A regional water and land authority needs a folding industrial quadcopter, 950 mm class, for surveying crops, inspecting dykes and lifting small instruments. One gloved person carries it from a van to the field edge, unfolds it without tools and changes batteries between flights. It works outdoors in dust and rain. Purchase is by tender, so bids are compared on the figures below, and repair with common tools counts. It is a middle-priced professional machine.

It must accept equipment already owned:

- Battery: 12 cells, 44.4 V, 10 Ah, 250 A; 91 × 65 × 180 mm with edges rounded to 4 mm, 2.5 kg; 90 A anti-spark plug.
- Camera on its own gimbal: 0.15 kg, 12 V, 40 mm square base with four M3 threads on a 30 mm square.
- Instruments: four M4 screws on a 36 mm square, or straps.
- Larger aircraft with 30 mm round arms, which must be able to take the same motor units as spares.

The maker has moulding, casting, sheet-metal, machining and assembly partners, and buys composites, electronics and standard hardware.

| Need | Target or limit |
|---|---|
| Yearly volume | 1,000 |
| Payload | 4 kg, besides the camera |
| Hover with payload, one battery | 0.28 h at 1,250 W |
| Peak lift to be carried at each rotor | 117 N |
| Mass with battery and camera | 9 kg at most |
| Folded, propellers fitted, on its own feet | 550 wide × 400 long × 550 mm high at most |
| Electronics | IP65 |
| Landing | 3 times its weight, with sideways drift |
| Unfolding | 5 minutes at most, no tools |
| Battery change | 2 minutes at most, no tools |

The designer's answer:

**1. Loads first**

I estimate 7.4 kg with battery and camera. With the payload I design for 12 kg.

- Hover: 12 × 9.81 / 4 = 29 N per rotor.
- Peak: 117 N on a 330 mm arm gives 39 N·m at its hinge.
- Landing: 3 × 12 × 9.81 / 2 = 177 N per leg, plus half as much sideways.

**2. The largest propeller that 950 mm allows**

Large discs save power. The rotors stand on a 946 mm diagonal, the closest neighbours 664 mm apart. Propellers of 610 mm (24 in) leave 54 mm between tips. The next size, 660 mm, would leave 4 mm, too little for flexing arms.

Ideal hover power is about 190 W per rotor, 750 W in all, so the 1,250 W limit asks for 60% overall efficiency. The battery gives 444 Wh × 0.8 / 1,250 W = 0.28 h.

**3. Arms that hang down**

Arms swinging level beside the body would each reach 366 mm from their pivots. With pivots 199 mm apart fore and aft, that makes 532 mm, against a limit of 400. Hanging arms set the legs' height instead, which the 550 mm limit allows, and this leaves room for instruments underneath. They fold 94 degrees, and the motors end 43 mm above the ground. The blades fold back along the arm, where a foam holder keeps them.

**4. A hinge without play**

A cross pin with 0.1 mm of play, 22 mm from the pivot, would let the motor move 1.5 mm. Instead, the raised tube lies under a hood on the bracket, and a sleeve screws over the hood and the arm's cradle together. Its cone wedges both onto the tube. The thread is 35 mm with 6 mm pitch, coarse enough for gloves.

The hood's tip lies 40 mm from the pivot and alone would take 39 / 0.040 = 975 N. The arm's heel therefore also butts on a shoulder 21 to 23.5 mm above the pivot, which shares the load. The pivot is one M4 bolt; friction washers damp the arm's swing, and a hand holds it up until the sleeve is on.

The arm is a 25 × 23 mm carbon tube. Where it leaves its root it sees 117 × 289 / 435 mm³ = 78 MPa. The root is bonded inside and under the tube, and riveted.

**5. Motor units that fit two aircraft**

Two die-cast halves clamp a 30 mm bore over 42 mm. Bonded nylon shells reduce it to our 25 mm tube; without them the unit fits the larger aircraft. The lower half is the speed controller's heat sink.

| Rotor | Needed | Available |
|---|---|---|
| Hover torque | 3.3 × 29 / 117 = 0.8 N·m | 1.5 N·m rated |
| Peak torque | 3.3 N·m | 52 A × 0.064 N·m/A = 3.3 N·m |
| Peak speed | 6,200 rpm | 150 rpm/V × 44.4 V = 6,660 rpm unloaded |

The motor drives the hub directly. Two 698 bearings carry an 8 mm shaft, preloaded by a wave spring.

At 6,200 rpm a blade of about 38 g pulls 0.038 × 0.13 × 649² = 2.1 kN. Its eye, 25 mm across and 8 mm thick round a 13.15 mm hole, carries 22 MPa on average; the peak at the hole's edge must be worked out and its fatigue tested.

**6. The battery goes in from behind**

On top, battery and carrier would add 68 mm to a 500 mm aircraft. Even with the electronics sunk 27 mm into the space freed below, that leaves 9 mm of the 550 mm limit for a cover and latch, and the battery would crowd the satellite antenna. A bay under the body, open at the rear, leaves the payload in place during a change. The battery slides on a thin aluminium carrier until a sprung pin locks it. The hatch has one finger latch.

The bay cuts the body in two below, so three cross spars carry the arms' moments over it, and a fourth runs across its front end. The payload plate sits under the middle of the four rotors, so a load centred on it does not tilt the aircraft.

**7. Legs between the arms**

Two T-shaped legs stand in the waist, clear of the hanging arms. They lean 20.5 degrees and set the skids 452 mm apart. In the drifting landing the socket's mouth sees 22 N·m from the lean and 31 from the drift. That puts 53,000 / 435 = 122 MPa in the 25 × 23 mm carbon tube.

**8. Dry electronics, open motors**

The electronics room has a foam gasket squeezed from 3 to 2 mm, grommets at its cable holes and membrane vents for the barometer. The battery bay and motors stay open for cooling.

Hover takes 28 A; all four motors at their peak take 208 A. The plug bears 90 A continuously, so the flight controller allows more for 5 s at a time. Two power leads and a signal lead run inside each arm, with spare length that slides into the tube as it rises.

A main fuse on the distribution board lies between the plus lead and all that the board feeds. It is rated 200 A, so the 208 A bursts load it only 4% over for 5 s. If the battery still gives 36 V at its 250 A, its resistance is at most (50.4 - 36) / 250 = 0.058 Ω. With 0.010 Ω of leads, a short circuit then draws at least 50.4 / 0.068 = 740 A from a full battery and 650 A at 44.4 V, over 3 times the rating, and melts the fuse.

**Making**

- Glass-filled nylon, injection moulded: body, brackets, arm roots, sleeves, shells, sockets, tees and blades. A thousand aircraft a year are to pay for the moulds. The sleeve's thread is turned afterwards, which avoids an unscrewing core.
- ASA canopy; PC-ABS bay and hatch; polycarbonate lenses; acetal latch: injection moulded, with draft along the opening direction.
- A380 motor units: die cast, 4,000 sets a year. Bearing seats and the hub's seat are turned.
- Flat aluminium plates: laser cut, needing no tooling. Only the battery carrier is bent.
- Hubs: milled. Shafts, spacers and bushes: turned.
- Canopy gasket: die cut from foam. Foam blade holders and rubber feet: pressed in moulds. Latch spring: coiled. Distribution board: etched and assembled.
- Bought: tubes, motor parts, controllers, bearings, plugs, main fuse, flight electronics and fasteners.

**Assembly and service**

1. Fit inserts, vents, socket and lens in the body; screw on the four brackets against their nut plates.
2. Build the bay with its hatch, screw it under the body, and add the payload plate and camera.
3. Fit the leg sockets and legs.
4. Build each motor and arm on the bench, pass its plugs through the bracket and hang it on its pivot bolt.
5. Fit the distribution board, bolt on its main fuse and the leads from the battery socket, and plug in the arms; add the deck, flight controller and antenna above it.
6. Close the canopy with six screws and fit the balanced propellers. Slide in the battery and plug it in last.

A propeller comes off with four screws. An arm comes off with its pivot bolt, once its plugs are free.

**Check against the brief**

| Target | Verdict |
|---|---|
| 950 mm class | Met: 946 mm diagonal |
| 4 kg payload | To be tested; peak lift is 468 N against 118 N of weight |
| 0.28 h at 1,250 W | To be tested |
| 117 N at each rotor | To be tested; the motor has no torque and little speed to spare: 6,200 rpm takes 41.3 V, so battery, leads and windings may lose only 3.1 V at 208 A, or the winding must change; the pivot bolt is estimated at 600 MPa, so it must be ordered as class 12.9 |
| 9 kg | To be weighed: 7.4 kg estimated, perhaps 8.0 |
| Folded size | Met: 486 × about 355 × 500 mm, hatch shut |
| IP65 electronics | To be tested, with the open motors, bay and plugs in dust and rain |
| Landing | To be tested; the leg sockets are estimated at 73 MPa |
| Unfolding, battery change | No tools needed; times to be tested in gloves; there is no carrying handle, so one must be added or a safe grip shown |
| Owned battery, camera, instruments, 30 mm arms | Met by M3 holes on 30 mm, M4 nuts on 36 mm and a 30 mm bore; the battery has 0.5 mm a side between the bay's ribs, so used packs must be measured; each battery needs a carrier taped to it |
| Middle price | Not costed; parts, moulds and labour must be priced before bidding |

Weak spots, which stay open:

- Four rotors leave no reserve if one stops. Up to 12 kg would then fall, so the manual must forbid flying over people; whether the buyer can work that way is still to be asked.
- A chafed lead could set the aircraft alight, but a blown fuse would drop it. The main fuse is therefore large enough for the bursts, and may be too slow for the thin leads in the arms, which 740 A heats by about 600 K a second. The battery's own leads and the 0.1 m of lead from its socket lie before the fuse, which doesn't guard them; the buyer must say at what current the battery's own protection cuts off.
- Full power is limited to short bursts by the plug; whether 5 s is enough is a question for the buyer.
- There is no stop button: the radio stops the motors, and pulling the plug isolates them. If the radio fails, that hand reaches between turning propellers, so the flight controller must be set to act by itself when the signal is lost: it flies the aircraft back to its starting point, clear of the water, lands it and stops the motors.
- The inner leg screws have only about 3 mm of nylon beside them; its stress must be worked out, and the nylon widened if that is too high.

I won't release the aircraft for flight until tests show that a short circuit at the end of an arm's leads melts the main fuse before the leads burn, and that the return and stop on a lost signal work. If the leads burn first, each arm's outlet needs its own fuse.

design.py (build123d, millimetres) builds the pieces and their assembly, and ends with product, the parts list, where each made piece names the folder of its shop programs. Its other words: bodies: what moves as one, the first standing still; joins: how the copies of a body hold; joints: a tree, each at 0 in the pose drawn; stops: copies that meet at the end of a range; springs: their two ends; cables: drawn only; order: each copy with the way it comes from, and how far; show: about six seconds of the product at work; carries: the load of its use; yearly: how many are made in a year; spec: the ratings, loads, sizes and flows of such a product; drives: what moves each axis; tools: tool points with their payload; balances: it walks, flies, swims or balances. Part 1 of 4:

FILE: design.py
"""The nose points to +y."""

import math
from functools import cache

from build123d import *


# ---------------------------------------------------------------- layout
ARM_Z = 422  # axis of the raised arms; the body's pieces have their zero at this height
REAR_CORNER, FRONT_CORNER, ARM_ANGLE = (91, -103), (99, 80), 45
PIVOT_OUT, PIVOT_DROP = 11, 11
FOLD = 94
ARM_LENGTH = 330  # pivot to rotor
PROP_RADIUS, BLADE_PIVOT, BLADE_TOE = 305, 27.5, 2.3

# ---------------------------------------------------------------- standard sizes
M3_CLEAR, M4_CLEAR = 3.4, 4.5
INSERT_D, INSERT_LENGTH = {3: 4, 4: 5.6, 8: 9.6}, {3: 5, 4: 8, 8: 8}  # the holes of heat-set inserts
BEARING_BORE, BEARING_D, BEARING_WIDTH, BEARING_RING = 8, 19, 6, 11.5  # 698 with C3 clearance
BEARING_SEAT, SLIDING_SEAT, JOURNAL = 18.99, 19.01, 8.005  # M7 below, H7 above, and k5
TUBE_D, SKID_D, TUBE_WALL = 25, 20, 1
NYLON_WASHER, WAVE_GAP = 0.5, 0.7  # the wave springs' fitted height
LIMITER_D, LIMITER_BORE, LIMITER_HOLE = 5.5, 4.2, 5.7  # steel sleeves that dowel the hinge brackets and take their screws' preload

# ---------------------------------------------------------------- body frame
WALL, RIB, DRAFT = 2.5, 1.5, 1
RIM, KNEE, FLOOR = 21, 1, -25
TAIL_Y, TAIL_HALF, NOSE_Y = -154, 50, 132
REAR_KINK, REAR_SHOULDER, FRONT_SHOULDER, WAIST = -26, 25, -23, (100, -11)
TUCK_END, TUCK_CORNER, TUCK_SIDE = 19, 13, 4  # how far the belly leans in under the knee
PAD_HALF = 18.5
BAY_HALF, BAY_ROOF, BAY_END = 49, 2.5, 97.5
CATCH_DEPTH, CATCH_WIDTH, LATCH_RAMP = 2.5, 18, 32
KEY_RIBS, KEY_HALF, KEY_LOW = (-70, 0, 70), 46, -14  # they guide the pack, and stop its carrier if it comes upside down
SPARS, SPAR_WEB, SPAR_BRIDGE, BRIDGE_HALF = (-117, -77, 54, 99), 3, 4.4, 72  # they carry the arms' moments over the battery tunnel
GUSSET_HALF, GUSSET_LENGTHS, LEG_RIB_TOP = 16.6, (20, 56), 11
BRACKET_SCREWS = [(-6.3, 5.8), (6.3, 5.8), (-7, -17), (7, -17)]
CABLE_HOLE, CABLE_SLOT, CABLE_HOLE_Z = 18, (17, 9.6, 2), -5.6  # an XT60 plug passes
CANOPY_SCREWS = [(s * x, y) for x, y in ((57.5, -129), (91, -11), (57, 110)) for s in (-1, 1)]
BOSS_CORES = (-8, -22.5, -8)  # how far down the rear, middle and front bosses are cored
BOX_SCREWS = [(s * 58.5, y) for y in (-92, -50, 68) for s in (-1, 1)]
BOARD_SCREWS = [(s * 30, y) for y in (-47, 37) for s in (-1, 1)]
BOARD_Z = 13.4
SOCKET_AT = (-26, -139)
SOCKET_SCREW, SOCKET_SEAT, SOCKET_FLANGE = 15, 12.5, (38, 16, 1.5)
LENS_Z, LENS_HOLE, BEZEL, BEZEL_RIM = 15, 7, 1, 1.8
BREATHER_AT, BREATHER_DROP, BREATHER_HOLE = 17, 10.5, 4  # ahead of the waist and under the knee
BREATHER_D, BREATHER_CLEAR, BREATHER_RING, MEMBRANE = 20, 14, 1, 0.4  # its ring holds the membrane off the wall, so that the barometer follows a climb
CAMERA_LEAD_AT, CAMERA_HOLE = (61, 85), 10

# ---------------------------------------------------------------- canopy
SKIRT_LOW, SKIRT_TOP, SKIRT_OUT, SKIRT_PLAY, SKIRT_SEAT = 19, 28, 1.6, 0.25, 2
GASKET, GASKET_FREE, GASKET_WIDTH, GASKET_CORNER = 2, 3, 3.2, 2
SHELL, SHELL_SIDE = 2, 1.2
# Contours of the dome: height, then rear crease, foot of the flank, rear ridge, waist, front ridge and front crease.
DOME = [(33, (43, -141), (60, -106), (92, -70), (79, -11), (96, 64), (46, 125)),
        (39, (40, -128), (51, -90), (71, -52), (66, -10), (80, 66), (44, 118)),
        (46, (38.5, -112), (46, -76), (58, -43), (59, -8), (70, 66), (42, 110)),
        (54, (37, -87), (43, -60), (50, -34), (52, -5), (63, 62), (39, 100)),
        (61, (36, -57), (39, -40), (43, -22), (46, -2), (54, 52), (35, 87)),
        (66, (33, -26), (35, -16), (37, -5), (39, 8), (43, 40), (28, 72))]
HAT = [(50, (24, -58), (38, 10), (49, 62), (42, 96)), (82, (13, -30), (20, 10), (35, 56), (36, 84))]
HAT_RAMP, HAT_ARC, HAT_EDGE = (-52, 56), [(-12, 72), (41, 77.5), (100, 73.5)], 5
THUMB, THUMB_DEPTH = (64, 77, 6, 20), 1  # a shallow grip in each flank
WELL_D, WELL_FLOOR = 7.2, 2
BROW = [(13.5, SKIRT_LOW), (13.3, 22.5), (8.5, 25.5)]  # half of the swelling over the status lens
LENS_WIDTH, LENS_HEIGHT, LENS_CORNER, LENS_THICK, LENS_FACETS = 18, 14, 3.5, 2, (2.4, 2.4, 5, 4)

# ---------------------------------------------------------------- battery box, hatch and latch
BOX_BOTTOM, SILL_Y, BOX_DRAFT = -74, -135, 1.5
TRACKS, TRACK_PITCH, TRACK_HIGH = 9, 10, 0.8
BOX_STEPS, BOX_STEP, LUG_WEBS = 6, 0.2, 5.3
HINGE_Y, HINGE_Z, HINGE_X, HINGE_PIN, HINGE_EAR, HATCH_OPEN = -137.5, -75.5, 31, 2.5, 3, 133
HINGE_SEAT, HINGE_PLAY, HINGE_KNURL, HINGE_LENGTH = 2.55, 0.1, 2.65, 16  # the pin's knurl bites into the hatch's outer ear
STOP_FINS, STOP_FOOT = (-41.5, -20.5, 0, 20.5, 41.5), 11
BOX_EARS, HATCH_EARS, BOX_EAR, HATCH_EAR = 4, 6.5, 2, 2.4  # either side of each pin, and their widths
HATCH_WALL, HATCH_FACE, HATCH_TOP, HATCH_RIBS = 2, -158.5, 2, (-60, -45, -30, -15)
HATCH_CHIN, HATCH_JAW, HATCH_BROW, HATCH_LIP = -145, (-156, -48), -36, 1.1
VENTS, VENT_PITCH, VENT_WIDTH, VENT_LOW, VENT_HIGH = 5, 10.5, 2.6, -68, -54
LATCH_Y, LATCH_THICK, LATCH_HEAD, LATCH_HALF, LATCH_TRAVEL = -151.4, 2.4, 4.2, 7.4, 3
POST_HALF, POST_TOP, POST_THICK, POST_PROUD, POST_HOOK = 5, -12, 3, 7, 1.8  # the latch's hooked finger tab
CASE_HALF, CASE_LOW, CASE_TOP, CASE_WALL = 9.5, -30, -1.5, 1.8
SPRING_D, SPRING_WIRE = 4, 0.45
PACK_WIDTH, PACK_HIGH, PACK_REAR, PACK_LENGTH, CARRIER, PACK_PAD = 91, 65, -85, 180, 2, 1
PACK_EDGE, PACK_PANEL = 4, (82, 46, 0.8)  # the wrapper's opening, where the leads leave
CARRIER_WIDTH, CARRIER_WINDOWS = 94.2, (40, 70)
CARRIER_NOSE, CARRIER_RAMP, CARRIER_LAND = 14, 30, 0.3  # the bevel that rides over the knob's pin
LIPS, LIP_LENGTH, LIP_HALF, LIP_PLAY, END_STOPS = (-70, 5, 78), 22, 44.6, 0.3, (-30, -10, 10, 30)  # they hold the carrier down, and stop it over the pin
TAB_X, TAB_WIDTH, TAB_REACH, TAB_HIGH, TAB_BEND = 24, 24, 10, 14, 2  # the carrier's finger tab
RUNNER, RUNNER_X, RUNNER_TAPER = (10, 160, 7), 30, (20, 4)  # foam strips, squeezed by a quarter, that keep the pack from rattling
KNOB_Y, KNOB_THREAD, KNOB_PIN, KNOB_BOSS, KNOB_TRAVEL = -66, 8, 4, 7, 3
PAYLOAD_Y, PAYLOAD_Z = (REAR_CORNER[1] + FRONT_CORNER[1]) / 2, -90  # under the middle of the four rotors
PAYLOAD_SIZE, PAYLOAD_BOSSES, PAYLOAD_HOLES, PAYLOAD_SLOT, CLINCH_HOLE = 72, 59, 36, (26, 5), 5.4  # four M4 on a square of 36, and two strap slots
PAYLOAD_SCREWS, PAYLOAD_NUTS = ([(a * side / 2, PAYLOAD_Y + b * side / 2) for a in (-1, 1) for b in (-1, 1)] for side in (PAYLOAD_BOSSES, PAYLOAD_HOLES))
CAMERA_PLATE_SCREWS = [(s * 40, y) for y in (44, 88) for s in (-1, 1)]
CAMERA_Y, CAMERA_Z, CAMERA_DROOP = 80, -155, 42
CAMERA_BASE, CAMERA_HALF, CAMERA_LENGTH, CAMERA_HIGH, CAMERA_NOSE = 14, 18, 42, 38, 6
CAMERA_SCREWS = [(a * 15, b * 15) for a in (-1, 1) for b in (-1, 1)]
PLUG_WIDTH, PLUG_THICK, PLUG_TOP, PLUG_LENGTH, PLUG_POLE = 21, 10.5, -1, 24, 5.5  # XT90

# ---------------------------------------------------------------- arm hinge
BLOCK_OUT, BLOCK_HALF, BLOCK_TOP, BLOCK_LOW, BACK_WALL = 20, 18, 15.7, -23, 4
HOOD_D, HOOD_OUT, HOOD_LOW, HOOD_BORE, HOOD_BLEND = 31, 51, -6.4, 25.3, 2
CONE_FROM, CONE_SLOPE = 34, 0.15  # the noses of hood and cradle, which the sleeve wedges onto the tube
CHEEK_RIB, CHEEK_WALL, CHEEK_RIBS = 1.4, 2, (6.4, 13)
THREAD_D, THREAD_PITCH, THREAD_ARC, THREAD_RUN_OUT, THREAD_FIRST, THREAD_TURNS = 35, 6, 76, 48, 16, 3
PIVOT_HOLE, PIVOT_SEAT, LUG_R, LUG_GAP, LUG_END = 4.1, (7.6, 2), 5, 13, 8.6
PIVOT_WASHER, PIVOT_FACE = (9, 4.3, 0.8), 11.95  # the locknut pinches a friction washer on each lug
HEEL_LOW = 10.1  # the raised root butts on a shoulder under the bracket's roof, which shares the lift with the hood
FOLD_PAD, BACK_RELIEF = (3, 10.5, 2.8), 1.7  # the folded root rests on its pad, with its thread clear of the bracket
COLLAR, ROOT_END, ROOT_BORE, CRADLE_TOP = 11, 41, 18.5, -7.1
ROOT_OPEN, ROOT_SWEEP = -4, (-9, 14)  # the plug is open underneath; over that length its edges sweep down to the collar
ROOT_RIVET_AT, ROOT_RIVET, ROOT_RIVET_HEAD, ROOT_RIVET_TOP = 23.5, 3.2, 5.2, 12.35  # one in each side, sunk so that the hood passes
SLEEVE_LENGTH, SLEEVE_D, SLEEVE_RIM, SLEEVE_NECK = 43, 38.8, 42.5, 31
SLEEVE_SHUT = 12.5  # from the pivot to its rim as the cones touch; it has room to be screwed on until they wedge
FINE_RIBS, FINE_PITCH, LANDS, LAND_PITCH = 9, 10, 3, 25  # the sleeve's grip, in degrees
GROOVE_TIP, GROOVE_ANGLE, RELIEF = 1.5, 50, (16.5, 22.5)  # the sleeve's thread
RING_AT, RING_CORD, RING_GROOVE, RING_SQUEEZE = 40.6, 1.5, 2, 0.25  # O-ring 24.5 x 1.5, whose drag keeps the sleeve where it is left
SLEEVE_RESTS = (62, 48, 62, 70)
NUT_PLATE, NUT_PLATE_SIZE, NUT_PLATE_Z = 6, (29.8, 34.6), -5.1  # it stands between the corner's gussets

# ---------------------------------------------------------------- motor pod, from the rotor's axis and the arm's
CLAMP_MOUTH, CLAMP_END, CLAMP_BORE, CLAMP_D = -96, -54, 30, 34.5  # 30 mm pod clamp
CLAMP_SCREWS = [(x, s * 18.6) for x in (-89, -64) for s in (-1, 1)]
CLAMP_RINGS = (-94, -78, -70)
POD_SCREWS = [(a * 18, b * 24) for a in (-1, 1) for b in (-1, 1)]
POD_PLAN = [(-58, 13), (-30, 22.5), (24, 22.5), (33, 13)]
POD_WALL, POD_DECK, POD_BELLY, POD_BOSS, CLAMP_BOSS, POD_BOSS_LOW, POD_BOSS_TOP = 2.2, 11, -14, 9, 7, -9.5, 7
POD_FAIRING = [(-46, 17.3), (-41, 17.7), (-37.5, 18.4), (-34, 19.3), (-29, 19.6)]  # the neck's sweep up to the motor: place and radius
CLAMP_GAP, CLAMP_GAP_END, POD_DOWEL = 0.3, -42, (6.2, 1.2)  # the halves are located by spigots round two of their screws
POD_RIVET_AT, POD_RIVET, POD_RIVET_SEAT = -86, 4, 18.2  # through cover, shell and tube: it sets the rotor upright and keeps the pod on
POD_FINS, POD_FIN_PITCH, POD_FIN_HIGH, POD_GATE = 6, 3.8, 3.5, (15, 1.4)
POD_LENS_AT, POD_LENS = 20.5, (15, 24, 11)
PHASE_AT, PHASE_PITCH, PHASE_PLUG, PHASE_NOSE = -19.6, 7, 8, (5.6, 7)  # MR60
ESC_REAR, ESC_TOP, ESC_SIZE = -30, -1, (40, 35)
BASE_VENT = [(1.5, 21.5), (9.5, 21.5), (12, 29.5), (1.5, 31.8)]  # four, beside the pod: air comes in and water runs out
MOTOR_D, SKIRT_HIGH, BELL_LOW, BELL_TOP, CAP_TOP = 71, 19.3, 19.8, 33.5, 39
STATOR_D, STATOR_BORE, STATOR_LOW, STATOR_SEAT, STATOR_STACK, SLOTS, POLES = 62, 25, 17.5, 19.6, 15, 24, 28
POST_HIGH, SPIGOT_D, SPIGOT, LEDGE, YOKE_BORE = 32.5, 24, 1.5, 15.5, 66.6
SHAFT_HEAD_D, SHAFT_HEAD, SHAFT_PRESS, SHAFT_THREAD = 11, 2, 0.04, 9
CAP_WINDOWS, CAP_WINDOW_R, CAST_STOCK = 8, 22.5, 0.4
HUB_CIRCLE, HUB_SCREW_ANGLE = 20, 22  # four M3, a pair in each notch of the hub plate
HUB_ARM, HUB_END_R, HUB_HALF, HUB_BLOCK, HUB_PLATE = 6, 9.5, 13.5, 12.5, 3.5
HUB_SEAT, HUB_BORE = 7.5, 6  # the seats of the hub's screws
HUB_CHAMFER, HUB_PANEL, HUB_NOTCH = 1, (36, 5, 0.8), (6, 10.5, 6.1)
BLADE_ROOT, BLADE_ROOT_R, BLADE_NIB, BOLT_HOLE = 8, 12.5, 1, 4.2
BUSH_D, BUSH_BORE, BUSH_SEAT, BLADE_EYE, SPACER_D, SPACER_BORE = 12.95, 4.1, (13, 0.6), 13.15, 11, 8.1  # blade bush and bearing spacer
BLADE_POCKET, BLADE_POCKET_FLOOR = [(5, -7.5), (21, -4), (21, 5.5), (5, 7.5)], -0.8  # it cores out the neck behind the eye
AEROFOIL, CAMBER = [(0, 0), (0.05, 0.5), (0.15, 0.86), (0.32, 1), (0.55, 0.82), (0.8, 0.4), (1, 0)], 0.035  # shares of chord and thickness
# Blade stations: span, leading edge, trailing edge, pitch angle, thickness, edge land, droop.
BLADE = [(3, 10.6, -10.6, 0, 7.2, 6.6, 0), (9, 10.9, -11.2, 0.3, 7.2, 6.1, 0), (16, 11.7, -13, 3, 6.8, 4.6, 0), (25, 13.7, -17, 10, 5.9, 2.6, 0), (36, 16.8, -22, 18, 4.9, 1.4, 0),
         (50, 19, -24.5, 20, 4.3, 1.1, 0), (66, 20, -24.5, 19, 4.1, 1, 0.2), (85, 20.5, -23.5, 17, 3.9, 1, 0.4), (106, 20.5, -22.3, 15, 3.7, 1, 0.8), (130, 20, -21, 13, 3.4, 1, 1.2), (155, 19, -19.6, 11.5, 3.1, 1, 1.8),
         (180, 17.5, -18, 10, 2.8, 1, 2.4), (203, 15.8, -16.3, 9, 2.6, 1, 3), (225, 14, -14.5, 8, 2.3, 1, 3.6), (243, 12.2, -13.1, 7.5, 2, 1, 4.1), (260, 10, -11.7, 7, 1.8, 1, 4.6),
         (PROP_RADIUS - BLADE_PIVOT, 7, -10, 6, 1.4, 1, 5)]
HOLDER_AT, HOLDER_THICK, HOLDER_HALF, HOLDER_BACK, HOLDER_FRONT = 105, 17, 39.5, -9, 66
HOLDER_SLOT, SLOT_TEETH, TOOTH_PITCH, HOLDER_EYES = (30, 4.4), 5, 6.4, (25, 4)
HOLDER_RESTS, HOLDER_TWISTS, HOLDER_TILTS = (119, 108, 114, 118), (8, -4, 0, 0), (14, 19, 16, 17)

# ---------------------------------------------------------------- landing gear
SKID_X, SKID_LENGTH, LEG_LEAN = 226, 324, 20.5
FOOT_D, FOOT_LENGTH, FOOT_END, FOOT_GROOVES = 34, 42, 6, (13, 27)
TEE_WALL, TEE_HALF, TEE_HIGH, TEE_GAP, TEE_BOLT, TEE_WEB, TEE_WEB_BOLT = 2.2, 36, 33, 0.15, 25, 2.4, (20, 17.5)
LEG_SOCKET, LEG_STOP, LEG_BOLT, LEG_FLANGE, LEG_WALL, LEG_BORE = 46, 9, 24, 4.5, 3.8, 25.03
LEG_SLIT, LEG_SLIT_TOP, LEG_EAR, LEG_EAR_REACH, LEG_PINCH = 3, -16, 6.2, 26.5, (-21.5, -40)  # the socket's clamp, on its inner side
LEG_SCREWS = [(x, s * y) for x, y in ((-24, 12), (5, 23)) for s in (-1, 1)]
LEG_PLATE = [(-29, -18), (0, -29), (13, -29), (13, 29), (0, 29), (-29, 18)]

# ---------------------------------------------------------------- electronics
BOARD_HALF, BOARD_REAR, BOARD_FRONT, BOARD_THICK = 38, -55, 45, 2
OUTLETS_Y, INLET, AUX_AT = (-24, 14), (10, -44), (0, 38)
XT60_PINS, XT60_MOUTH, XT60_HOLE = 7.2, 15.4, 2.7  # XT60PW
TERMINAL, TERMINAL_PINS, TERMINAL_PITCH, TERMINAL_HOLE = (13, 8), 5, 2.54, 1.5
FUSE, FUSE_BODY, FUSE_PITCH = (12, 41, 1), (13, 16, 8), 30  # the main fuse's strip and body, and the distance between its holes
LUG_PALM, LUG_BARREL, LUG_REACH, LUG_TURN = 1.2, 7, 18, 22  # 8 AWG ring lugs
SENSOR, SENSOR_WINDOW, SENSOR_AT = (20, 10, 31), 11, 57  # the current sensor round the plus lead, that far from its terminal
SPACER, PLATE, DECK_SLOTS, DECK_WINDOWS = 20, 1.5, 60, 36
RECEIVER_AT, CONVERTER_AT, ANTENNA_Y, LAMP_Y = (22, -99), (0, 77), 40, -147
LEAD_PITCH, LEAD_LEVEL = 3.6, 24.6  # of an arm's three leads; all leads cross the spars at this height
CONTROLLER, CONTROLLER_Y, PORT, PORT_Z = (44, 84, 13), -12, (8.5, 4.2, 5), 6  # JST GH ports

# ---------------------------------------------------------------- sizes that follow
UP, DOWN = (Align.CENTER, Align.CENTER, Align.MIN), (Align.CENTER, Align.CENTER, Align.MAX)
SLOPE = math.tan(math.radians(DRAFT))
ROOF_TOP = BAY_ROOF + WALL
SEAT_Z = RIM + GASKET
TRACK_Z = BOX_BOTTOM + WALL + TRACK_HIGH
HATCH_INSIDE = HATCH_FACE + HATCH_WALL
HUB_TOP = HUB_ARM + 2 * NYLON_WASHER + BLADE_ROOT + WAVE_GAP
BUSH_LENGTH, SPACER_LENGTH = HUB_TOP - HUB_ARM + 2 * BUSH_SEAT[1], POST_HIGH - POD_DECK - 2 * BEARING_WIDTH
PACK_FRONT = PACK_REAR + PACK_LENGTH
BLADE_Z = CAP_TOP + HUB_ARM + NYLON_WASHER + BLADE_ROOT / 2
ARM_TUBE = ARM_LENGTH + CLAMP_END - COLLAR
ROOT_PLUG = TUBE_D / 2 - TUBE_WALL - 0.05
ROOT_RIVET_SINK = (ROOT_RIVET_HEAD - ROOT_RIVET) / 2 / math.tan(math.radians(60))
LEG_RISE = ARM_Z + FLOOR - FOOT_D / 2
LEG_SPAN = LEG_RISE / math.cos(math.radians(LEG_LEAN))
LEG_TOP_X = SKID_X - LEG_RISE * math.tan(math.radians(LEG_LEAN))
LEG_LOW = SKID_D / 2 + 0.3
WINDING_LOW = STATOR_LOW - 1.1
SHAFT_LOW = POD_DECK + 0.3  # short of the lower bearing's face, so that its screw clamps rings, spacer and cap
CAMERA_DROP = PAYLOAD_Z - PLATE - CAMERA_Z
BOARD_TOP = BOARD_Z + BOARD_THICK
TERMINAL_TOP = BOARD_TOP + TERMINAL[1]
INLETS = [(-INLET[0], INLET[1]), INLET, (INLET[0], INLET[1] + FUSE_PITCH)]  # minus, plus, and plus behind the main fuse
LUG_AXIS = LUG_BARREL / 2 + 0.1
DECK_Z = BOARD_TOP + SPACER
MAST_Z = DECK_Z + PLATE + SPACER
# Arms 1 to 4: rear left, rear right, front right, front left. Each frame has x along the raised arm.
CORNERS = [Pos(s * x, y) * Rot(0, 0, a if s > 0 else 180 - a)
           for s, (x, y), a in ((-1, REAR_CORNER, -ARM_ANGLE), (1, REAR_CORNER, -ARM_ANGLE), (1, FRONT_CORNER, ARM_ANGLE), (-1, FRONT_CORNER, ARM_ANGLE))]
WALL_LEAN = Rot(0, DRAFT, 0) * Rot(0, 90, 0) * Rot(0, 0, 90)  # x along a corner's wall, y up it, z out of it
TAIL = Pos(0, TAIL_Y) * Rot(0, 0, -90) * WALL_LEAN
LENS_SEAT = TAIL * Pos(0, LENS_Z, BEZEL)
FOLDED = Pos(PIVOT_OUT, 0, -PIVOT_DROP) * Rot(0, FOLD, 0) * Pos(0, 0, PIVOT_DROP)  # the hanging arm, as its corner sees it
CORNER_HOLES = [(0, CABLE_HOLE_Z, CABLE_HOLE), *((x, y, LIMITER_HOLE) for x, y in BRACKET_SCREWS)]
# The flight controller's ports, z outward: throttle 1 to 4, power, satellite antenna, receiver, status lamp, current sensor.
PORTS = [Pos(x, y, PORT_Z) * Rot(0, 0, a) * Rot(90, 0, 0) for x, y, a in (
    *((s * CONTROLLER[0] / 2, OUTLETS_Y[k] - CONTROLLER_Y, s * 90) for s, k in ((-1, 0), (1, 0), (1, 1), (-1, 1))),
    (10, CONTROLLER[1] / 2, 180), (-10, CONTROLLER[1] / 2, 180), (12, -CONTROLLER[1] / 2, 0), (0, -CONTROLLER[1] / 2, 0), (-12, -CONTROLLER[1] / 2, 0))]
CAMERA_PORT = Pos(20, 0, -4.4) * Rot(0, 0, 90) * Rot(90, 0, 0)
LEG_TOPS = [Rot(0, 0, a) * Pos(LEG_TOP_X, 0, FLOOR) for a in (0, 180)]


# ================================================================ outlines
def at(place, x=0, y=0, z=0):
    return (place * Pos(x, y, z)).position


def both_sides(half):
    return [*half, *((-x, y) for x, y in reversed(half))]


def inset(points, by):
    """The polygon with each side moved inward, all alike or each by its own amount."""
    by = by if isinstance(by, list) else [by] * len(points)
    sides = []
    for a, b, d in zip(points, [*points[1:], points[0]], by):
        n = Vector(a[1] - b[1], b[0] - a[0]).normalized()
        sides.append((n.X, n.Y, n.X * a[0] + n.Y * a[1] + d))
    return [((c * e - b * f) / (a * e - b * d), (a * f - c * d) / (a * e - b * d)) for (a, b, c), (d, e, f) in zip([sides[-1], *sides], sides)]


def contour(points, z=0, blend=0):
    """A level face through the points, its corners blended over that length."""
    p = [Vector(x, y, z) for x, y in points]
    if not blend:
        return Face(Wire.make_polygon(p))
    ends = [(b + (a - b).normalized() * blend, b, b + (c - b).normalized() * blend) for a, b, c in zip([p[-1], *p], p, [*p[1:], p[0]])]
    return Face(Wire([e for bend, after in zip(ends, [*ends[1:], ends[0]]) for e in (Edge.make_bezier(*bend), Edge.make_line(bend[2], after[0]))]))


def drafted(points, low, high, draft=DRAFT, blend=0):
    """A prism from low to high that narrows toward high."""
    return Solid.make_loft([contour(points, low, blend).outer_wire(), contour(inset(points, abs(high - low) * math.tan(math.radians(draft))), high, blend).outer_wire()], ruled=True)


def oblong(x0, x1, y0, y1):
    return [(x0, y0), (x1, y0), (x1, y1), (x0, y1)]


def octagon(width, height, corner):
    w, h = width / 2, height / 2
    return both_sides([(w - corner, -h), (w, corner - h), (w, h - corner), (w - corner, h)])


def peg(d, low, high, draft=DRAFT):
    """A round boss or core pin, d across at low and narrower at high."""
    way = math.copysign(1, high - low)
    return Solid.make_cone(d / 2, d / 2 - abs(high - low) * math.tan(math.radians(draft)), abs(high - low), Plane((0, 0, low), z_dir=(0, 0, way)))


def turned(profile, axis=Axis.Z, angle=360):
    """A solid of revolution from (radius, height) points about Z, or (length, radius) points about X."""
    points = [(a, 0, b) if axis == Axis.Z else (a, b, 0) for a, b in profile]
    return Solid.revolve(Face(Wire.make_polygon(points)), angle, axis)


def on_corner(corner, along):
    p = at(corner, 0, along)
    return p.X, p.Y


PLAN = both_sides([(TAIL_HALF, TAIL_Y), on_corner(CORNERS[1], REAR_KINK), on_corner(CORNERS[1], REAR_SHOULDER), WAIST,
                   on_corner(CORNERS[2], FRONT_SHOULDER), on_corner(CORNERS[2], (NOSE_Y - FRONT_CORNER[1]) / math.cos(math.radians(ARM_ANGLE)))])
RIM_PLAN = inset(PLAN, -RIM * SLOPE)
FLANK_TURN, FLANK_LEAN = math.atan2(PLAN[4][0] - WAIST[0], PLAN[4][1] - WAIST[1]), math.atan2(TUCK_SIDE, KNEE - FLOOR)
FLANKS = [Pos(s * WAIST[0], WAIST[1], KNEE) * Rot(0, 0, -s * math.degrees(FLANK_TURN)) * Rot(0, s * (90 + math.degrees(FLANK_LEAN)), 0) * Pos(s * BREATHER_DROP, BREATHER_AT) for s in (-1, 1)]
WALL_HOLES = [*((c * WALL_LEAN * Pos(x, y), d, WALL) for c in CORNERS for x, y, d in CORNER_HOLES), (LENS_SEAT, LENS_HOLE, WALL + BEZEL), *((f, BREATHER_HOLE, WALL) for f in FLANKS)]


# ================================================================ body
@cache
def tub(wall, top=RIM):
    """The body's outer form, or the room that lies a wall inside it."""
    flank = [TUCK_CORNER, TUCK_CORNER, TUCK_SIDE, TUCK_SIDE, TUCK_CORNER]
    tucks = [*flank, TUCK_END, *reversed(flank), TUCK_END]
    rise = KNEE - FLOOR
    with BuildPart() as belly:
        loft([contour(inset(PLAN, [t * (KNEE - z) / rise + wall * math.hypot(1, t / rise) for t in tucks]), z) for z in (FLOOR - 1, RIM + 6)], ruled=True)
        with Locations(CORNERS):
            add(drafted(oblong(-24, 8, wall - PAD_HALF - 1, PAD_HALF + 1 - wall), KNEE + 6, FLOOR - 1))
    with BuildPart() as form:
        add(drafted(inset(PLAN, wall - top * SLOPE), top, FLOOR + wall, blend=1.5 - wall / 3))
        add(belly.part, mode=Mode.INTERSECT)
    return form.part


def tunnel(wall):
    """The upper part of the battery bay, open below and to the rear."""
    return drafted(oblong(-BAY_HALF - wall, BAY_HALF + wall, TAIL_Y - 10, BAY_END + wall), FLOOR - 1, BAY_ROOF + wall)


@cache
def make_body_frame(drilled=True):
    hung = [(x, y, 3) for x, y in BOX_SCREWS] + [(p.X, p.Y, 4) for top in LEG_TOPS for p in (at(top, *s) for s in LEG_SCREWS)]
    with BuildPart() as stiffeners:
        for y in SPARS:
            add(drafted(oblong(-125, 125, y - SPAR_WEB / 2, y + SPAR_WEB / 2), FLOOR, RIM, 0.55))
        for y in SPARS[:3]:
            add(drafted(oblong(-BRIDGE_HALF, BRIDGE_HALF, y - SPAR_BRIDGE / 2, y + SPAR_BRIDGE / 2), FLOOR, RIM, 0.55))
        for x, y in LEG_SCREWS:  # the inner bosses are tied to the tunnel's walls, the outer ones to ribs that cross it
            reach, top = (LEG_TOP_X + x, FLOOR + INSERT_LENGTH[4] + 3.5) if x < 0 else (125, LEG_RIB_TOP)
            add(drafted(oblong(-reach, reach, y - WALL / 2, y + WALL / 2), FLOOR, top, 0.55))
        for k, corner in enumerate(CORNERS):
            for side, length in zip((1, -1) if k % 2 else (-1, 1), GUSSET_LENGTHS):
                add(drafted(oblong(-length, 2, side * GUSSET_HALF - SPAR_WEB / 2, side * GUSSET_HALF + SPAR_WEB / 2), FLOOR, RIM, 0.55).moved(corner))
        with Locations(CANOPY_SCREWS):
            add(peg(8.2, FLOOR, RIM + GASKET, 0.6))
        for x, y, size in hung:
            with Locations((x, y)):
                add(peg(2 * INSERT_D[size] - 0.4, FLOOR, FLOOR + INSERT_LENGTH[size] + 4))
        add(tub(WALL / 2, RIM + 3), mode=Mode.INTERSECT)
    with BuildPart() as room:
        add(tub(WALL, RIM + 4))
        add(tunnel(WALL), mode=Mode.SUBTRACT)
    with BuildPart() as p:
        add(tub(0))
        add(room.part, mode=Mode.SUBTRACT)
        add(stiffeners.part)
        add(tunnel(0), mode=Mode.SUBTRACT)
        with BuildSketch(Plane.YZ):  # the latch's catch, with its lead-in
            low = BAY_ROOF - CATCH_DEPTH
            Polygon((TAIL_Y + 0.3, BAY_ROOF + 1), (TAIL_Y + 0.35, low + 1), (TAIL_Y + 0.35 + 1 / math.tan(math.radians(LATCH_RAMP)), low), (LATCH_Y - 0.25, low), (LATCH_Y - 0.2, BAY_ROOF + 1), align=None)
        extrude(amount=CATCH_WIDTH / 2, both=True)
        for y in KEY_RIBS:
            for side in (-1, 1):
                add(drafted(oblong(*sorted((side * KEY_HALF, side * (BAY_HALF + 1))), y - 1.1, y + 1.1), BAY_ROOF + 0.5, KEY_LOW, 0.55))
        with BuildPart():  # the bezel round the status lens
            with BuildSketch(Plane(LENS_SEAT)):
                half, low, corner = LENS_WIDTH / 2 + BEZEL_RIM, -LENS_HEIGHT / 2 - BEZEL_RIM, LENS_CORNER + 1
                Polygon(*both_sides([(half - corner, low), (half, low + corner), (half + 0.3, -low)]), align=None)
            extrude(amount=-BEZEL - 1)
            split(bisect_by=Plane.XY.offset(RIM), keep=Keep.BOTTOM)
        with Locations(BOARD_SCREWS):
            r, seat = INSERT_D[3] / 2, BOARD_Z - INSERT_LENGTH[3] - 1
            add(peg(INSERT_D[3] + 4.6, ROOF_TOP - 1, BOARD_Z))
            add(turned([(0, BOARD_Z), (r, BOARD_Z), (r, seat), (r - 0.2, ROOF_TOP), (0, ROOF_TOP)]), mode=Mode.SUBTRACT)
        for k, (x, y) in enumerate(CANOPY_SCREWS):
            seat, end = SEAT_Z - INSERT_LENGTH[3] - 1, BOSS_CORES[k // 2]
            with Locations((x, y)):
                add(turned([(0, SEAT_Z), (INSERT_D[3] / 2, SEAT_Z), (INSERT_D[3] / 2, seat), (1.6, end), (0, end)]), mode=Mode.SUBTRACT)
        for x, y, size in hung:
            with Locations((x, y, FLOOR)):
                Cylinder(INSERT_D[size] / 2, INSERT_LENGTH[size] + 2, align=UP, mode=Mode.SUBTRACT)
        window = inset(oblong(-PLUG_WIDTH / 2, PLUG_WIDTH / 2, -PLUG_THICK / 2, PLUG_THICK / 2), -0.5)
        with Locations(SOCKET_AT):  # the collar that the socket's flange is sealed onto
            add(drafted(inset(window, -2.2), ROOF_TOP - 1, SOCKET_SEAT))
            with Locations((-SOCKET_SCREW, 0), (SOCKET_SCREW, 0)):
                add(peg(6.6, ROOF_TOP - 1, SOCKET_SEAT))
                with Locations((0, 0, SOCKET_SEAT)):
                    Cylinder(1.2, 8.8, align=DOWN, mode=Mode.SUBTRACT)
            add(drafted(window, SOCKET_SEAT + 0.5, BAY_ROOF - 0.5), mode=Mode.SUBTRACT)
        with Locations((*CAMERA_LEAD_AT, FLOOR)):
            Cylinder(CAMERA_HOLE / 2, 3 * WALL, mode=Mode.SUBTRACT)
        if drilled:
            add([Solid.make_cylinder(d / 2, thick + 1, Plane(place * Pos(0, 0, -thick - 0.5))) for place, d, thick in WALL_HOLES], mode=Mode.SUBTRACT)
    return p.part


@cache
def hat(wall):
    """The raised part of the canopy over the satellite antenna."""
    with BuildPart() as p:
        loft([contour(inset(both_sides(half), wall * 1.15), z, 5) for z, *half in HAT], ruled=True)
        with BuildSketch(Plane.YZ):
            with BuildLine():
                arc = ThreePointArc(*((y, z - wall) for y, z in HAT_ARC))
                Polyline(arc @ 1, (HAT_ARC[-1][0], 40), (HAT_RAMP[0], 40), (HAT_RAMP[0], HAT_RAMP[1] - wall), arc @ 0)
            make_face()
        extrude(amount=70, both=True, mode=Mode.INTERSECT)
        roof = max(p.faces(), key=lambda f: f.center().Z)
        rear = roof.edges().sort_by(Axis.Y)[0]
        ramp = [f for f in p.faces() if f != roof and rear in f.edges()][0]
        fillet([e for f in (roof, ramp) for e in f.edges() if e != rear and e.center().Y > HAT_RAMP[0] + 1], HAT_EDGE - wall)
    return p.part


@cache
def dome(inside):
    drop, side = SHELL * inside, SHELL_SIDE * inside
    rows = [(SKIRT_TOP, inset(RIM_PLAN, 1.2)), *((z, both_sides(half)) for z, *half in DOME)]
    with BuildPart() as p:
        loft([contour(inset(points, side), z - drop, 4) for z, points in rows])
    return p.part


@cache
def canopy_form():
    with BuildPart() as p:
        add(drafted(inset(RIM_PLAN, -SKIRT_OUT), SKIRT_LOW, SKIRT_TOP, 2, blend=2.5))
        fillet(p.edges().group_by(Axis.Z)[-1], 2)
        add(dome(False))
        add(hat(0))
        with BuildPart():
            with BuildSketch(Plane.XZ.offset(-TAIL_Y)):
                Polygon(*both_sides(BROW), align=None)
            extrude(amount=SKIRT_OUT + BEZEL + 2)
            split(bisect_by=Plane((0, TAIL_Y - RIM * SLOPE - SKIRT_OUT - BEZEL, SKIRT_LOW), z_dir=(0, 1, -2 * SLOPE)))
        for side in (-1, 1):
            grip = drafted(oblong(*sorted((side * THUMB[0], side * THUMB[1])), *THUMB[2:]), SKIRT_TOP + 22, SKIRT_TOP, 3, blend=2.5)
            add(grip - dome(False).moved(Pos(0, 0, -THUMB_DEPTH)), mode=Mode.SUBTRACT)
    return p.part


@cache
def canopy_room():
    with BuildPart() as p:
        add(drafted(inset(RIM_PLAN, -SKIRT_PLAY - 0.1), SKIRT_LOW - 1, SEAT_Z, blend=1.5))
        add(drafted(inset(RIM_PLAN, SKIRT_SEAT), SEAT_Z, SKIRT_TOP - SHELL, 2, blend=2.5))
        half = LENS_WIDTH / 2 + BEZEL_RIM + 0.7
        add(drafted(oblong(-half, half, TAIL_Y - RIM * SLOPE - BEZEL - SKIRT_PLAY - 0.1, TAIL_Y + 1), SKIRT_LOW - 1, RIM + 1))
        add(dome(True))
        add(hat(SHELL))
    return p.part


def canopy_wells():
    return [turned([(0, SEAT_Z - 1), (M3_CLEAR / 2, SEAT_Z - 1), (M3_CLEAR / 2, SEAT_Z + WELL_FLOOR), (WELL_D / 2, SEAT_Z + WELL_FLOOR), (WELL_D / 2 + 0.5, SEAT_Z + 20), (0, SEAT_Z + 20)]).moved(Pos(x, y))
            for x, y in CANOPY_SCREWS]


def lens_notch():
    with BuildPart() as p:
        with BuildSketch(Plane(LENS_SEAT * Pos(0, 0, 0.1))):
            Polygon(*octagon(LENS_WIDTH + 0.8, LENS_HEIGHT + 0.3, LENS_CORNER), align=None)
        extrude(amount=LENS_THICK + 2)
    return p.part


@cache
def make_canopy():
    with BuildPart() as bosses:
        with Locations(CANOPY_SCREWS):
            add(peg(WELL_D + 4, SEAT_Z + 18, SEAT_Z, 1.5))
        add(canopy_form().moved(Pos(0, 0, -SHELL / 2)), mode=Mode.INTERSECT)
    with BuildPart() as p:
        add(canopy_form())
        add(canopy_room(), mode=Mode.SUBTRACT)
        add(bosses.part)
        add(canopy_wells(), mode=Mode.SUBTRACT)
        add(lens_notch(), mode=Mode.SUBTRACT)
    return p.part


GASKET_EDGES = [inset(RIM_PLAN, 0.1), inset(RIM_PLAN, 0.1 + GASKET_WIDTH)]


def make_canopy_gasket():
    with BuildPart() as p:
        with BuildSketch() as s:
            Polygon(*GASKET_EDGES[0], align=None)
            Polygon(*GASKET_EDGES[1], align=None, mode=Mode.SUBTRACT)
            fillet(s.vertices(), GASKET_CORNER)
        extrude(amount=GASKET_FREE)
    return p.part


def make_status_lens():
    with BuildPart() as p:
        add(drafted(octagon(LENS_WIDTH, LENS_HEIGHT, LENS_CORNER), 0, LENS_THICK, 4))
        chamfer(p.edges().group_by(Axis.Z)[-1], 0.6)
        with GridLocations(*LENS_FACETS):
            add(peg(1.7, LENS_THICK, LENS_THICK + 0.3, 50))
        Cylinder(LENS_HOLE / 2 - 0.1, WALL, align=DOWN)
        add(peg(LENS_HOLE - 2.6, -WALL, 0, 3), mode=Mode.SUBTRACT)
    return p.part


# ================================================================ battery bay
HINGE = Pos(0, HINGE_Y, HINGE_Z)
HATCH_SWING = HINGE * Rot(HATCH_OPEN, 0, 0) * HINGE.inverse()


def box_room():
    """The inside of the battery box; its walls step in toward the floor."""
    step = (FLOOR - BOX_BOTTOM - WALL) / BOX_STEPS
    with BuildPart() as p:
        for k in range(BOX_STEPS):
            less = k * (step * SLOPE * 0.6 + BOX_STEP)
            add(drafted(oblong(less - BAY_HALF, BAY_HALF - less, SILL_Y - 10, BAY_END - less), FLOOR - k * step, FLOOR - (k + 1) * step, DRAFT * 0.6))
    return p.part


def hinge_bores(d):
    return [Solid.make_cylinder(d / 2, 18, Plane((x - 9, HINGE_Y, HINGE_Z), z_dir=(1, 0, 0))) for x in (-HINGE_X, HINGE_X)]


LIP_PLACES = [(side, y) for side in (-1, 1) for y in LIPS]
LIP_LOW = TRACK_Z + CARRIER + LIP_PLAY


def lip(side, y):
    """One of the lips that the carrier's edges run under, with its lead-in."""
    rear, front = y - LIP_LENGTH / 2, y + LIP_LENGTH / 2
    with BuildPart() as p:
        with BuildSketch(Plane.YZ):
            Polygon((rear, LIP_LOW + 0.6), (rear + 3, LIP_LOW), (front, LIP_LOW), (front - 0.2, LIP_LOW + 4), (rear + 0.2, LIP_LOW + 4), align=None)
        extrude(amount=BAY_HALF, both=True)
        with BuildSketch(Plane.XZ):
            Polygon(*((side * x, LIP_LOW + z) for x, z in ((LIP_HALF, 0), (BAY_HALF - 0.5, 0), (BAY_HALF - 0.5, 3.9), (LIP_HALF + 0.05, 1.3))), align=None)
        extrude(amount=PACK_LENGTH, both=True, mode=Mode.INTERSECT)
    return p.part


def lip_window(side, y):
    """The slot in the floor through which a lip's underside is moulded; it drains the bay."""
    return drafted(oblong(*sorted((side * (LIP_HALF - 0.6), side * (BAY_HALF - 0.9))), y - LIP_LENGTH / 2 - 0.6, y + LIP_LENGTH / 2 + 0.6), BOX_BOTTOM, LIP_LOW + 0.7, 3)


@cache
def make_battery_box(drilled=True):
    half, floor = BAY_HALF + WALL, BOX_BOTTOM + WALL
    stop = [at(HATCH_SWING, 0, y, BOX_BOTTOM) for y in (HATCH_CHIN + 1.2, HATCH_CHIN - 0.5)]
    with BuildPart() as p:
        add(drafted(oblong(-half, half, SILL_Y, BAY_END + WALL), FLOOR, BOX_BOTTOM, BOX_DRAFT))
        chamfer([e for e in p.edges().group_by(Axis.Z)[0] if e.center().Y > SILL_Y + 5], 1.5)
        for x, y in BOX_SCREWS:
            side = math.copysign(1, x)
            add(drafted(oblong(*sorted((side * BAY_HALF, x + side * 5)), y - 6.5, y + 6.5), FLOOR, FLOOR - WALL, 2))
            for dy in (-LUG_WEBS, LUG_WEBS):
                with BuildSketch(Plane.XZ.offset(-y - dy - RIB / 2), mode=Mode.PRIVATE) as web:
                    Polygon((side * (BAY_HALF - 1), FLOOR - 1), (x + side * 4.5, FLOOR - 1), (side * (BAY_HALF - 1), BOX_BOTTOM + 6), align=None)
                add(extrude(web.sketch, RIB, dir=(0, -1, 0), mode=Mode.PRIVATE) & drafted(oblong(-70, 70, y + dy - RIB / 2 + 0.01, y + dy + RIB / 2 - 0.01), FLOOR, BOX_BOTTOM + 12, 0.5))
        add(box_room(), mode=Mode.SUBTRACT)
        with GridLocations(TRACK_PITCH, 0, TRACKS, 1):
            add(drafted(oblong(-0.7, 0.7, SILL_Y + 2.5, BAY_END - 1), floor - 0.5, TRACK_Z, 8))
        with Locations([(x, 0) for x in END_STOPS]):
            add(drafted(oblong(-1.2, 1.2, PACK_FRONT - 0.01, BAY_END), floor - 0.5, TRACK_Z + CARRIER + 1.5, 0.6))
        add([lip_window(*place) for place in LIP_PLACES], mode=Mode.SUBTRACT)
        add([lip(*place) for place in LIP_PLACES])
        with Locations(BOX_SCREWS):
            add(Solid.make_cylinder(M3_CLEAR / 2, WALL, Plane.XY.offset(FLOOR - WALL)), mode=Mode.SUBTRACT)
        for x in (s * HINGE_X + d for s in (-1, 1) for d in (-BOX_EARS, BOX_EARS)):
            with BuildSketch(Plane.YZ.offset(x - BOX_EAR / 2)):
                with Locations((HINGE_Y, HINGE_Z)):
                    Circle(HINGE_EAR)
                Polygon((HINGE_Y, HINGE_Z + HINGE_EAR), (HINGE_Y, HINGE_Z - HINGE_EAR), (SILL_Y + 9, BOX_BOTTOM), (SILL_Y + 9, HINGE_Z + HINGE_EAR), align=None)
            extrude(amount=BOX_EAR)
        with BuildSketch(*(Plane.YZ.offset(x) for x in STOP_FINS)):  # the fins that stop the open hatch
            Polygon((stop[0].Y, BOX_BOTTOM + 1), (stop[0].Y, stop[0].Z), (stop[1].Y, stop[1].Z), (stop[1].Y + STOP_FOOT, BOX_BOTTOM + 1), align=None)
        extrude(amount=1, both=True)
        with Locations((0, KNOB_Y, 0)):
            add(peg(INSERT_D[KNOB_THREAD] + 6.4, BOX_BOTTOM + 1, BOX_BOTTOM - KNOB_BOSS))
            add(Solid.make_cylinder(INSERT_D[KNOB_THREAD] / 2, 20, Plane.XY.offset(BOX_BOTTOM - KNOB_BOSS)), mode=Mode.SUBTRACT)
        if drilled:
            add(hinge_bores(HINGE_PIN + HINGE_PLAY), mode=Mode.SUBTRACT)
        with Locations(PAYLOAD_SCREWS + CAMERA_PLATE_SCREWS):
            seat = PAYLOAD_Z + INSERT_LENGTH[3] + 1
            add(peg(8.6, BOX_BOTTOM + 1, PAYLOAD_Z))
            add(turned([(0, PAYLOAD_Z), (INSERT_D[3] / 2, PAYLOAD_Z), (INSERT_D[3] / 2, seat), (1.8, BOX_BOTTOM), (0, BOX_BOTTOM)]), mode=Mode.SUBTRACT)
    return p.part


def hatch_form(wall):
    """The hatch as it stands shut, or the room a wall inside it."""
    half = BAY_HALF + WALL + 0.5
    profile = [(HATCH_FACE, HATCH_TOP + 5), (HATCH_FACE, HATCH_BROW), HATCH_JAW, (HATCH_CHIN + 2.1, BOX_BOTTOM - 5), (SILL_Y + 5, BOX_BOTTOM - 5), (SILL_Y + 5, HATCH_TOP + 5)]
    with BuildPart() as p:
        with BuildSketch(Plane.XZ.offset(-SILL_Y - 1)):
            with Locations((0, (HATCH_TOP + 0.5 + BOX_BOTTOM) / 2)):
                RectangleRounded(2 * (half - wall), HATCH_TOP + 0.5 - BOX_BOTTOM - 2 * wall, 5 - wall)
        extrude(amount=30, taper=1.5)
        with BuildSketch(Plane.YZ):
            Polygon(*inset(profile, [wall] * 3 + [0] * 3), align=None)
        extrude(amount=60, both=True, mode=Mode.INTERSECT)
        for side in (-1, 1):  # corner facets
            facet = Plane((side * 37, HATCH_FACE, HATCH_BROW - 4), z_dir=(side * 0.6, -0.78, -0.17))
            split(bisect_by=facet.offset(-wall), keep=Keep.BOTTOM)
    return p.part


def bay_mouth():
    """What lies on the body's side of the hatch's rim."""
    lean = TUCK_END / (KNEE - FLOOR)
    knee = (SILL_Y - 0.5, FLOOR)
    with BuildPart() as p:
        with BuildSketch(Plane.YZ):
            Polygon((SILL_Y - 0.5, BOX_BOTTOM - 20), (SILL_Y + 40, BOX_BOTTOM - 20), (SILL_Y + 40, 20), (TAIL_Y - 0.5, 20), (TAIL_Y - 0.5, KNEE - 0.5), (knee[0], knee[1] - 0.5 / lean), align=None)
        extrude(amount=80, both=True)
    return p.part

def hatch_openings():
    with BuildPart() as p:
        with BuildSketch(Plane.XZ.offset(-HATCH_FACE + 2)):
            with Locations((0, (VENT_LOW + VENT_HIGH) / 2)):
                with GridLocations(VENT_PITCH, 0, VENTS, 1):
                    SlotOverall(VENT_HIGH - VENT_LOW, VENT_WIDTH + 0.3, rotation=90)
        extrude(amount=-17, taper=1)
        with Locations((0, HATCH_FACE - 1, POST_TOP)):
            Box(2 * POST_HALF + 0.6, HATCH_WALL + 1, POST_THICK + LATCH_TRAVEL, align=(Align.CENTER, Align.MIN, Align.MAX))
    return p.part


def ear_notches():
    half = HATCH_EARS - HATCH_EAR / 2
    return [Solid.make_box(2 * half, 12, 7, Plane((x - half, SILL_Y - 6, BOX_BOTTOM - 3.5))) for x in (-HINGE_X, HINGE_X)]


ON_HATCH = Plane((0, 0, 0), x_dir=(-1, 0, 0), z_dir=(0, 1, 0))  # y up, z into the bay


@cache
def make_hatch(drilled=True):
    half = BAY_HALF + WALL
    with BuildPart() as ribs:
        for z in HATCH_RIBS:
            for side in (-1, 1):
                add(drafted(oblong(*sorted((side * (half - 5), side * (half + 2))), z - 0.7, z + 0.7), HATCH_FACE, SILL_Y - 3 - max(0, z - FLOOR), 0.6).moved(ON_HATCH.location))
        add(hatch_form(HATCH_WALL / 2), mode=Mode.INTERSECT)
    with BuildPart() as p:
        add(hatch_form(0))
        add(hatch_form(HATCH_WALL), mode=Mode.SUBTRACT)
        add(ribs.part)
        add(bay_mouth(), mode=Mode.SUBTRACT)
        add(hatch_form(HATCH_LIP) & bay_mouth().moved(Pos(0, -HATCH_LIP, 0)), mode=Mode.SUBTRACT)  # the rebate inside its rim
        add(ear_notches(), mode=Mode.SUBTRACT)
        for x in (-HINGE_X, HINGE_X):
            for side in (-1, 1):
                with BuildSketch(Plane.YZ.offset(x + side * HATCH_EARS - HATCH_EAR / 2)):
                    with Locations((HINGE_Y, HINGE_Z)):
                        Circle(HINGE_EAR - 0.2)
                    Polygon((HINGE_Y, HINGE_Z - HINGE_EAR + 0.2), (HINGE_Y + 1, HINGE_Z + HINGE_EAR), (HATCH_CHIN - 1.5, BOX_BOTTOM + 7), (HATCH_CHIN + 1, BOX_BOTTOM + 1), align=None)
                extrude(amount=HATCH_EAR)
        if drilled:
            add(hinge_bores(HINGE_SEAT), mode=Mode.SUBTRACT)
        for x0, x1, top in ((LATCH_HALF - 1.3, CASE_HALF - CASE_WALL - 0.1, CASE_TOP - CASE_WALL - 0.2), (SPRING_D / 2 + 0.3, SPRING_D / 2 + 1.6, POST_TOP - POST_THICK - LATCH_TRAVEL - 0.3)):
            for side in (-1, 1):  # rails of the latch and its spring
                add(drafted(oblong(*sorted((side * x0, side * x1)), CASE_LOW + CASE_WALL + 0.1, top), HATCH_INSIDE - 0.5, LATCH_Y - 0.1).moved(ON_HATCH.location))
        add(hatch_openings(), mode=Mode.SUBTRACT)
    return p.part


def make_latch():
    tip, low, end = BAY_ROOF - 0.3, CASE_LOW + CASE_WALL + LATCH_TRAVEL + 0.5, HATCH_FACE - POST_PROUD
    foot = tip - (LATCH_HEAD - 0.5) * math.tan(math.radians(LATCH_RAMP))
    slider = [(LATCH_Y, low), (LATCH_Y + LATCH_THICK, low), (LATCH_Y + LATCH_THICK, CASE_TOP + 0.3), (LATCH_Y + LATCH_HEAD, CASE_TOP + 0.3), (LATCH_Y + LATCH_HEAD, foot), (LATCH_Y + 0.5, tip), (LATCH_Y, tip)]
    tab = [(end + 1, POST_TOP - POST_THICK), (LATCH_Y + 1, POST_TOP - POST_THICK), (LATCH_Y + 1, POST_TOP), (end + 2.2, POST_TOP), (end + 1.4, POST_TOP + POST_HOOK), (end, POST_TOP + POST_HOOK), (end, POST_TOP - POST_THICK + 1)]
    with BuildPart() as p:
        for outline, half in ((slider, LATCH_HALF), (tab, POST_HALF)):
            add([drafted(outline, 0, side * half, 0.55).moved(Plane.YZ.location) for side in (-1, 1)])
    return p.part


def make_latch_case():
    back = LATCH_Y + LATCH_THICK + 0.2
    with BuildPart(ON_HATCH) as p:
        add(drafted(oblong(-CASE_HALF, CASE_HALF, CASE_LOW, CASE_TOP), HATCH_INSIDE, back + CASE_WALL, blend=1.5))
        add(drafted(inset(oblong(-CASE_HALF, CASE_HALF, CASE_LOW, CASE_TOP), CASE_WALL), HATCH_INSIDE, back, 0.6), mode=Mode.SUBTRACT)
        add(drafted(oblong(-LATCH_HALF - 0.25, LATCH_HALF + 0.25, CASE_TOP - 4, CASE_TOP + 1), HATCH_INSIDE, back, 0.6), mode=Mode.SUBTRACT)
        add(drafted(oblong(-LATCH_HALF - 0.3, LATCH_HALF + 0.3, CASE_TOP - LATCH_TRAVEL - 0.1, CASE_TOP + 1), back + CASE_WALL, back - 0.01, 3), mode=Mode.SUBTRACT)  # for the latch's head
        add(drafted(oblong(-4.5, 4.5, CASE_LOW + 7, CASE_LOW + 17), back + CASE_WALL, back - 0.5, 3), mode=Mode.SUBTRACT)
    return p.part


SPRING_FITTED = POST_TOP - POST_THICK - CASE_LOW - CASE_WALL


def make_latch_spring():
    return ring(SPRING_D, SPRING_D - 2 * SPRING_WIRE, SPRING_FITTED)


def carrier_flat(tongue):
    """The carrier's plate, with its tab lying flat and that long."""
    with BuildPart() as p:
        with BuildSketch() as s:
            with Locations((0, PACK_REAR + PACK_LENGTH / 2)):
                RectangleRounded(CARRIER_WIDTH, PACK_LENGTH, 5)
            with Locations((TAB_X, PACK_REAR)):
                Rectangle(TAB_WIDTH, tongue, align=(Align.CENTER, Align.MAX))
            fillet([v for v in s.vertices() if v.Y == PACK_REAR and abs(v.X - TAB_X) == TAB_WIDTH / 2], 3)
            with Locations((0, PACK_REAR + PACK_LENGTH / 2 + 10)):
                with GridLocations(*CARRIER_WINDOWS, 2, 2):
                    RectangleRounded(26, 56, 5, mode=Mode.SUBTRACT)
            with Locations((0, KNOB_Y)):
                SlotCenterToCenter(2, KNOB_PIN + 0.8, mode=Mode.SUBTRACT)
        extrude(amount=CARRIER)
    return p.part


def make_battery_carrier():
    outer = TAB_BEND + CARRIER
    with BuildPart() as p:
        add(carrier_flat(TAB_REACH))
        with BuildSketch(Plane.YZ.offset(TAB_X)):
            with Locations((PACK_REAR - TAB_REACH, outer)):
                Circle(outer)
                Circle(TAB_BEND, mode=Mode.SUBTRACT)
                Rectangle(outer, outer, align=(Align.MAX, Align.MAX), mode=Mode.INTERSECT)
                with Locations((-outer, 0)):
                    Rectangle(CARRIER, TAB_HIGH - outer, align=(Align.MIN, Align.MIN))
        extrude(amount=TAB_WIDTH / 2, both=True)
        fillet(p.edges().filter_by(Axis.Y).group_by(Axis.Z)[-1], 3)
        with BuildSketch(Plane.YZ):
            rise = CARRIER - CARRIER_LAND
            Polygon((PACK_FRONT - rise / math.tan(math.radians(CARRIER_RAMP)), 0), (PACK_FRONT, 0), (PACK_FRONT, rise), align=None)
        extrude(amount=CARRIER_NOSE / 2, both=True, mode=Mode.SUBTRACT)
    return p.part


def make_payload_plate():
    with BuildPart() as p:
        with BuildSketch():
            with Locations((0, PAYLOAD_Y)):
                RectangleRounded(PAYLOAD_SIZE, PAYLOAD_SIZE, 6)
                with GridLocations(PAYLOAD_BOSSES - 4, 0, 2, 1):
                    SlotOverall(*PAYLOAD_SLOT, rotation=90, mode=Mode.SUBTRACT)
            with Locations(PAYLOAD_SCREWS):
                Circle(M3_CLEAR / 2, mode=Mode.SUBTRACT)
            with Locations(PAYLOAD_NUTS):
                Circle(CLINCH_HOLE / 2, mode=Mode.SUBTRACT)
        extrude(amount=PLATE)
    return p.part


def make_camera_plate():
    with BuildPart() as p:
        with BuildSketch():
            with Locations((0, CAMERA_Y - 8)):
                RectangleRounded(98, 70, 6)
            with Locations(CAMERA_PLATE_SCREWS + [(x, CAMERA_Y + y) for x, y in CAMERA_SCREWS]):
                Circle(M3_CLEAR / 2, mode=Mode.SUBTRACT)
        extrude(amount=PLATE)
    return p.part


# ================================================================ arm hinge
def thread_ribs(first, under, count=THREAD_TURNS, arc=THREAD_ARC):
    """The short arcs of the sleeve's right-hand thread, over the hood or under the cradle."""
    root, crest = HOOD_D / 2 - 0.4, THREAD_D / 2 - 0.1
    sections = []
    for k in range(9):
        turn = arc * (k / 8 - 0.5)
        top = root + 0.5 if k in (0, 8) else crest
        x = THREAD_PITCH * turn / 360
        sections.append(Wire.make_polygon([(x - 1.6, 0, root), (x + 1.6, 0, root), (x + 0.6, 0, top), (x - 0.6, 0, top)]).rotate(Axis.X, turn + 180 * under))
    rib = Solid.make_loft(sections)
    return [rib.moved(Pos(first + k * THREAD_PITCH, 0, 0)) for k in range(count)]


def cone_radius(x):
    """Of hood, cradle and sleeve, that far from the pivot."""
    return HOOD_D / 2 - CONE_SLOPE * (x - CONE_FROM)


def cable_slot(more=0.0):
    with BuildSketch() as s:
        RectangleRounded(CABLE_SLOT[0] + 2 * more, CABLE_SLOT[1] + 2 * more, CABLE_SLOT[2] + more)
    return s.sketch


def back_slot():
    """The leads' slot in the bracket's back."""
    with BuildPart() as p:
        with BuildSketch(Plane.YZ.offset(-1)):
            with Locations((0, CABLE_HOLE_Z)):
                add(cable_slot())
        extrude(amount=BACK_WALL + 1.5)
    return p.part


def pivot_bore():
    """With the seat of the bolt's head in the +y cheek."""
    r, seat = PIVOT_HOLE / 2, BLOCK_HALF - PIVOT_SEAT[1]
    bore = turned([(0, -BLOCK_HALF), (r, -BLOCK_HALF), (r, seat), (PIVOT_SEAT[0] / 2, seat), (PIVOT_SEAT[0] / 2, BLOCK_HALF), (0, BLOCK_HALF)])
    return bore.moved(Pos(PIVOT_OUT, 0, -PIVOT_DROP) * Rot(-90, 0, 0))


CHEEK = [(BLOCK_LOW * SLOPE, BLOCK_LOW), (PIVOT_OUT + 5, -PIVOT_DROP - 6), (BLOCK_OUT, 0.5 - PIVOT_DROP), (BLOCK_OUT + 0.2, 0), (BLOCK_OUT - 0.1, BLOCK_TOP), (BLOCK_TOP * SLOPE, BLOCK_TOP)]
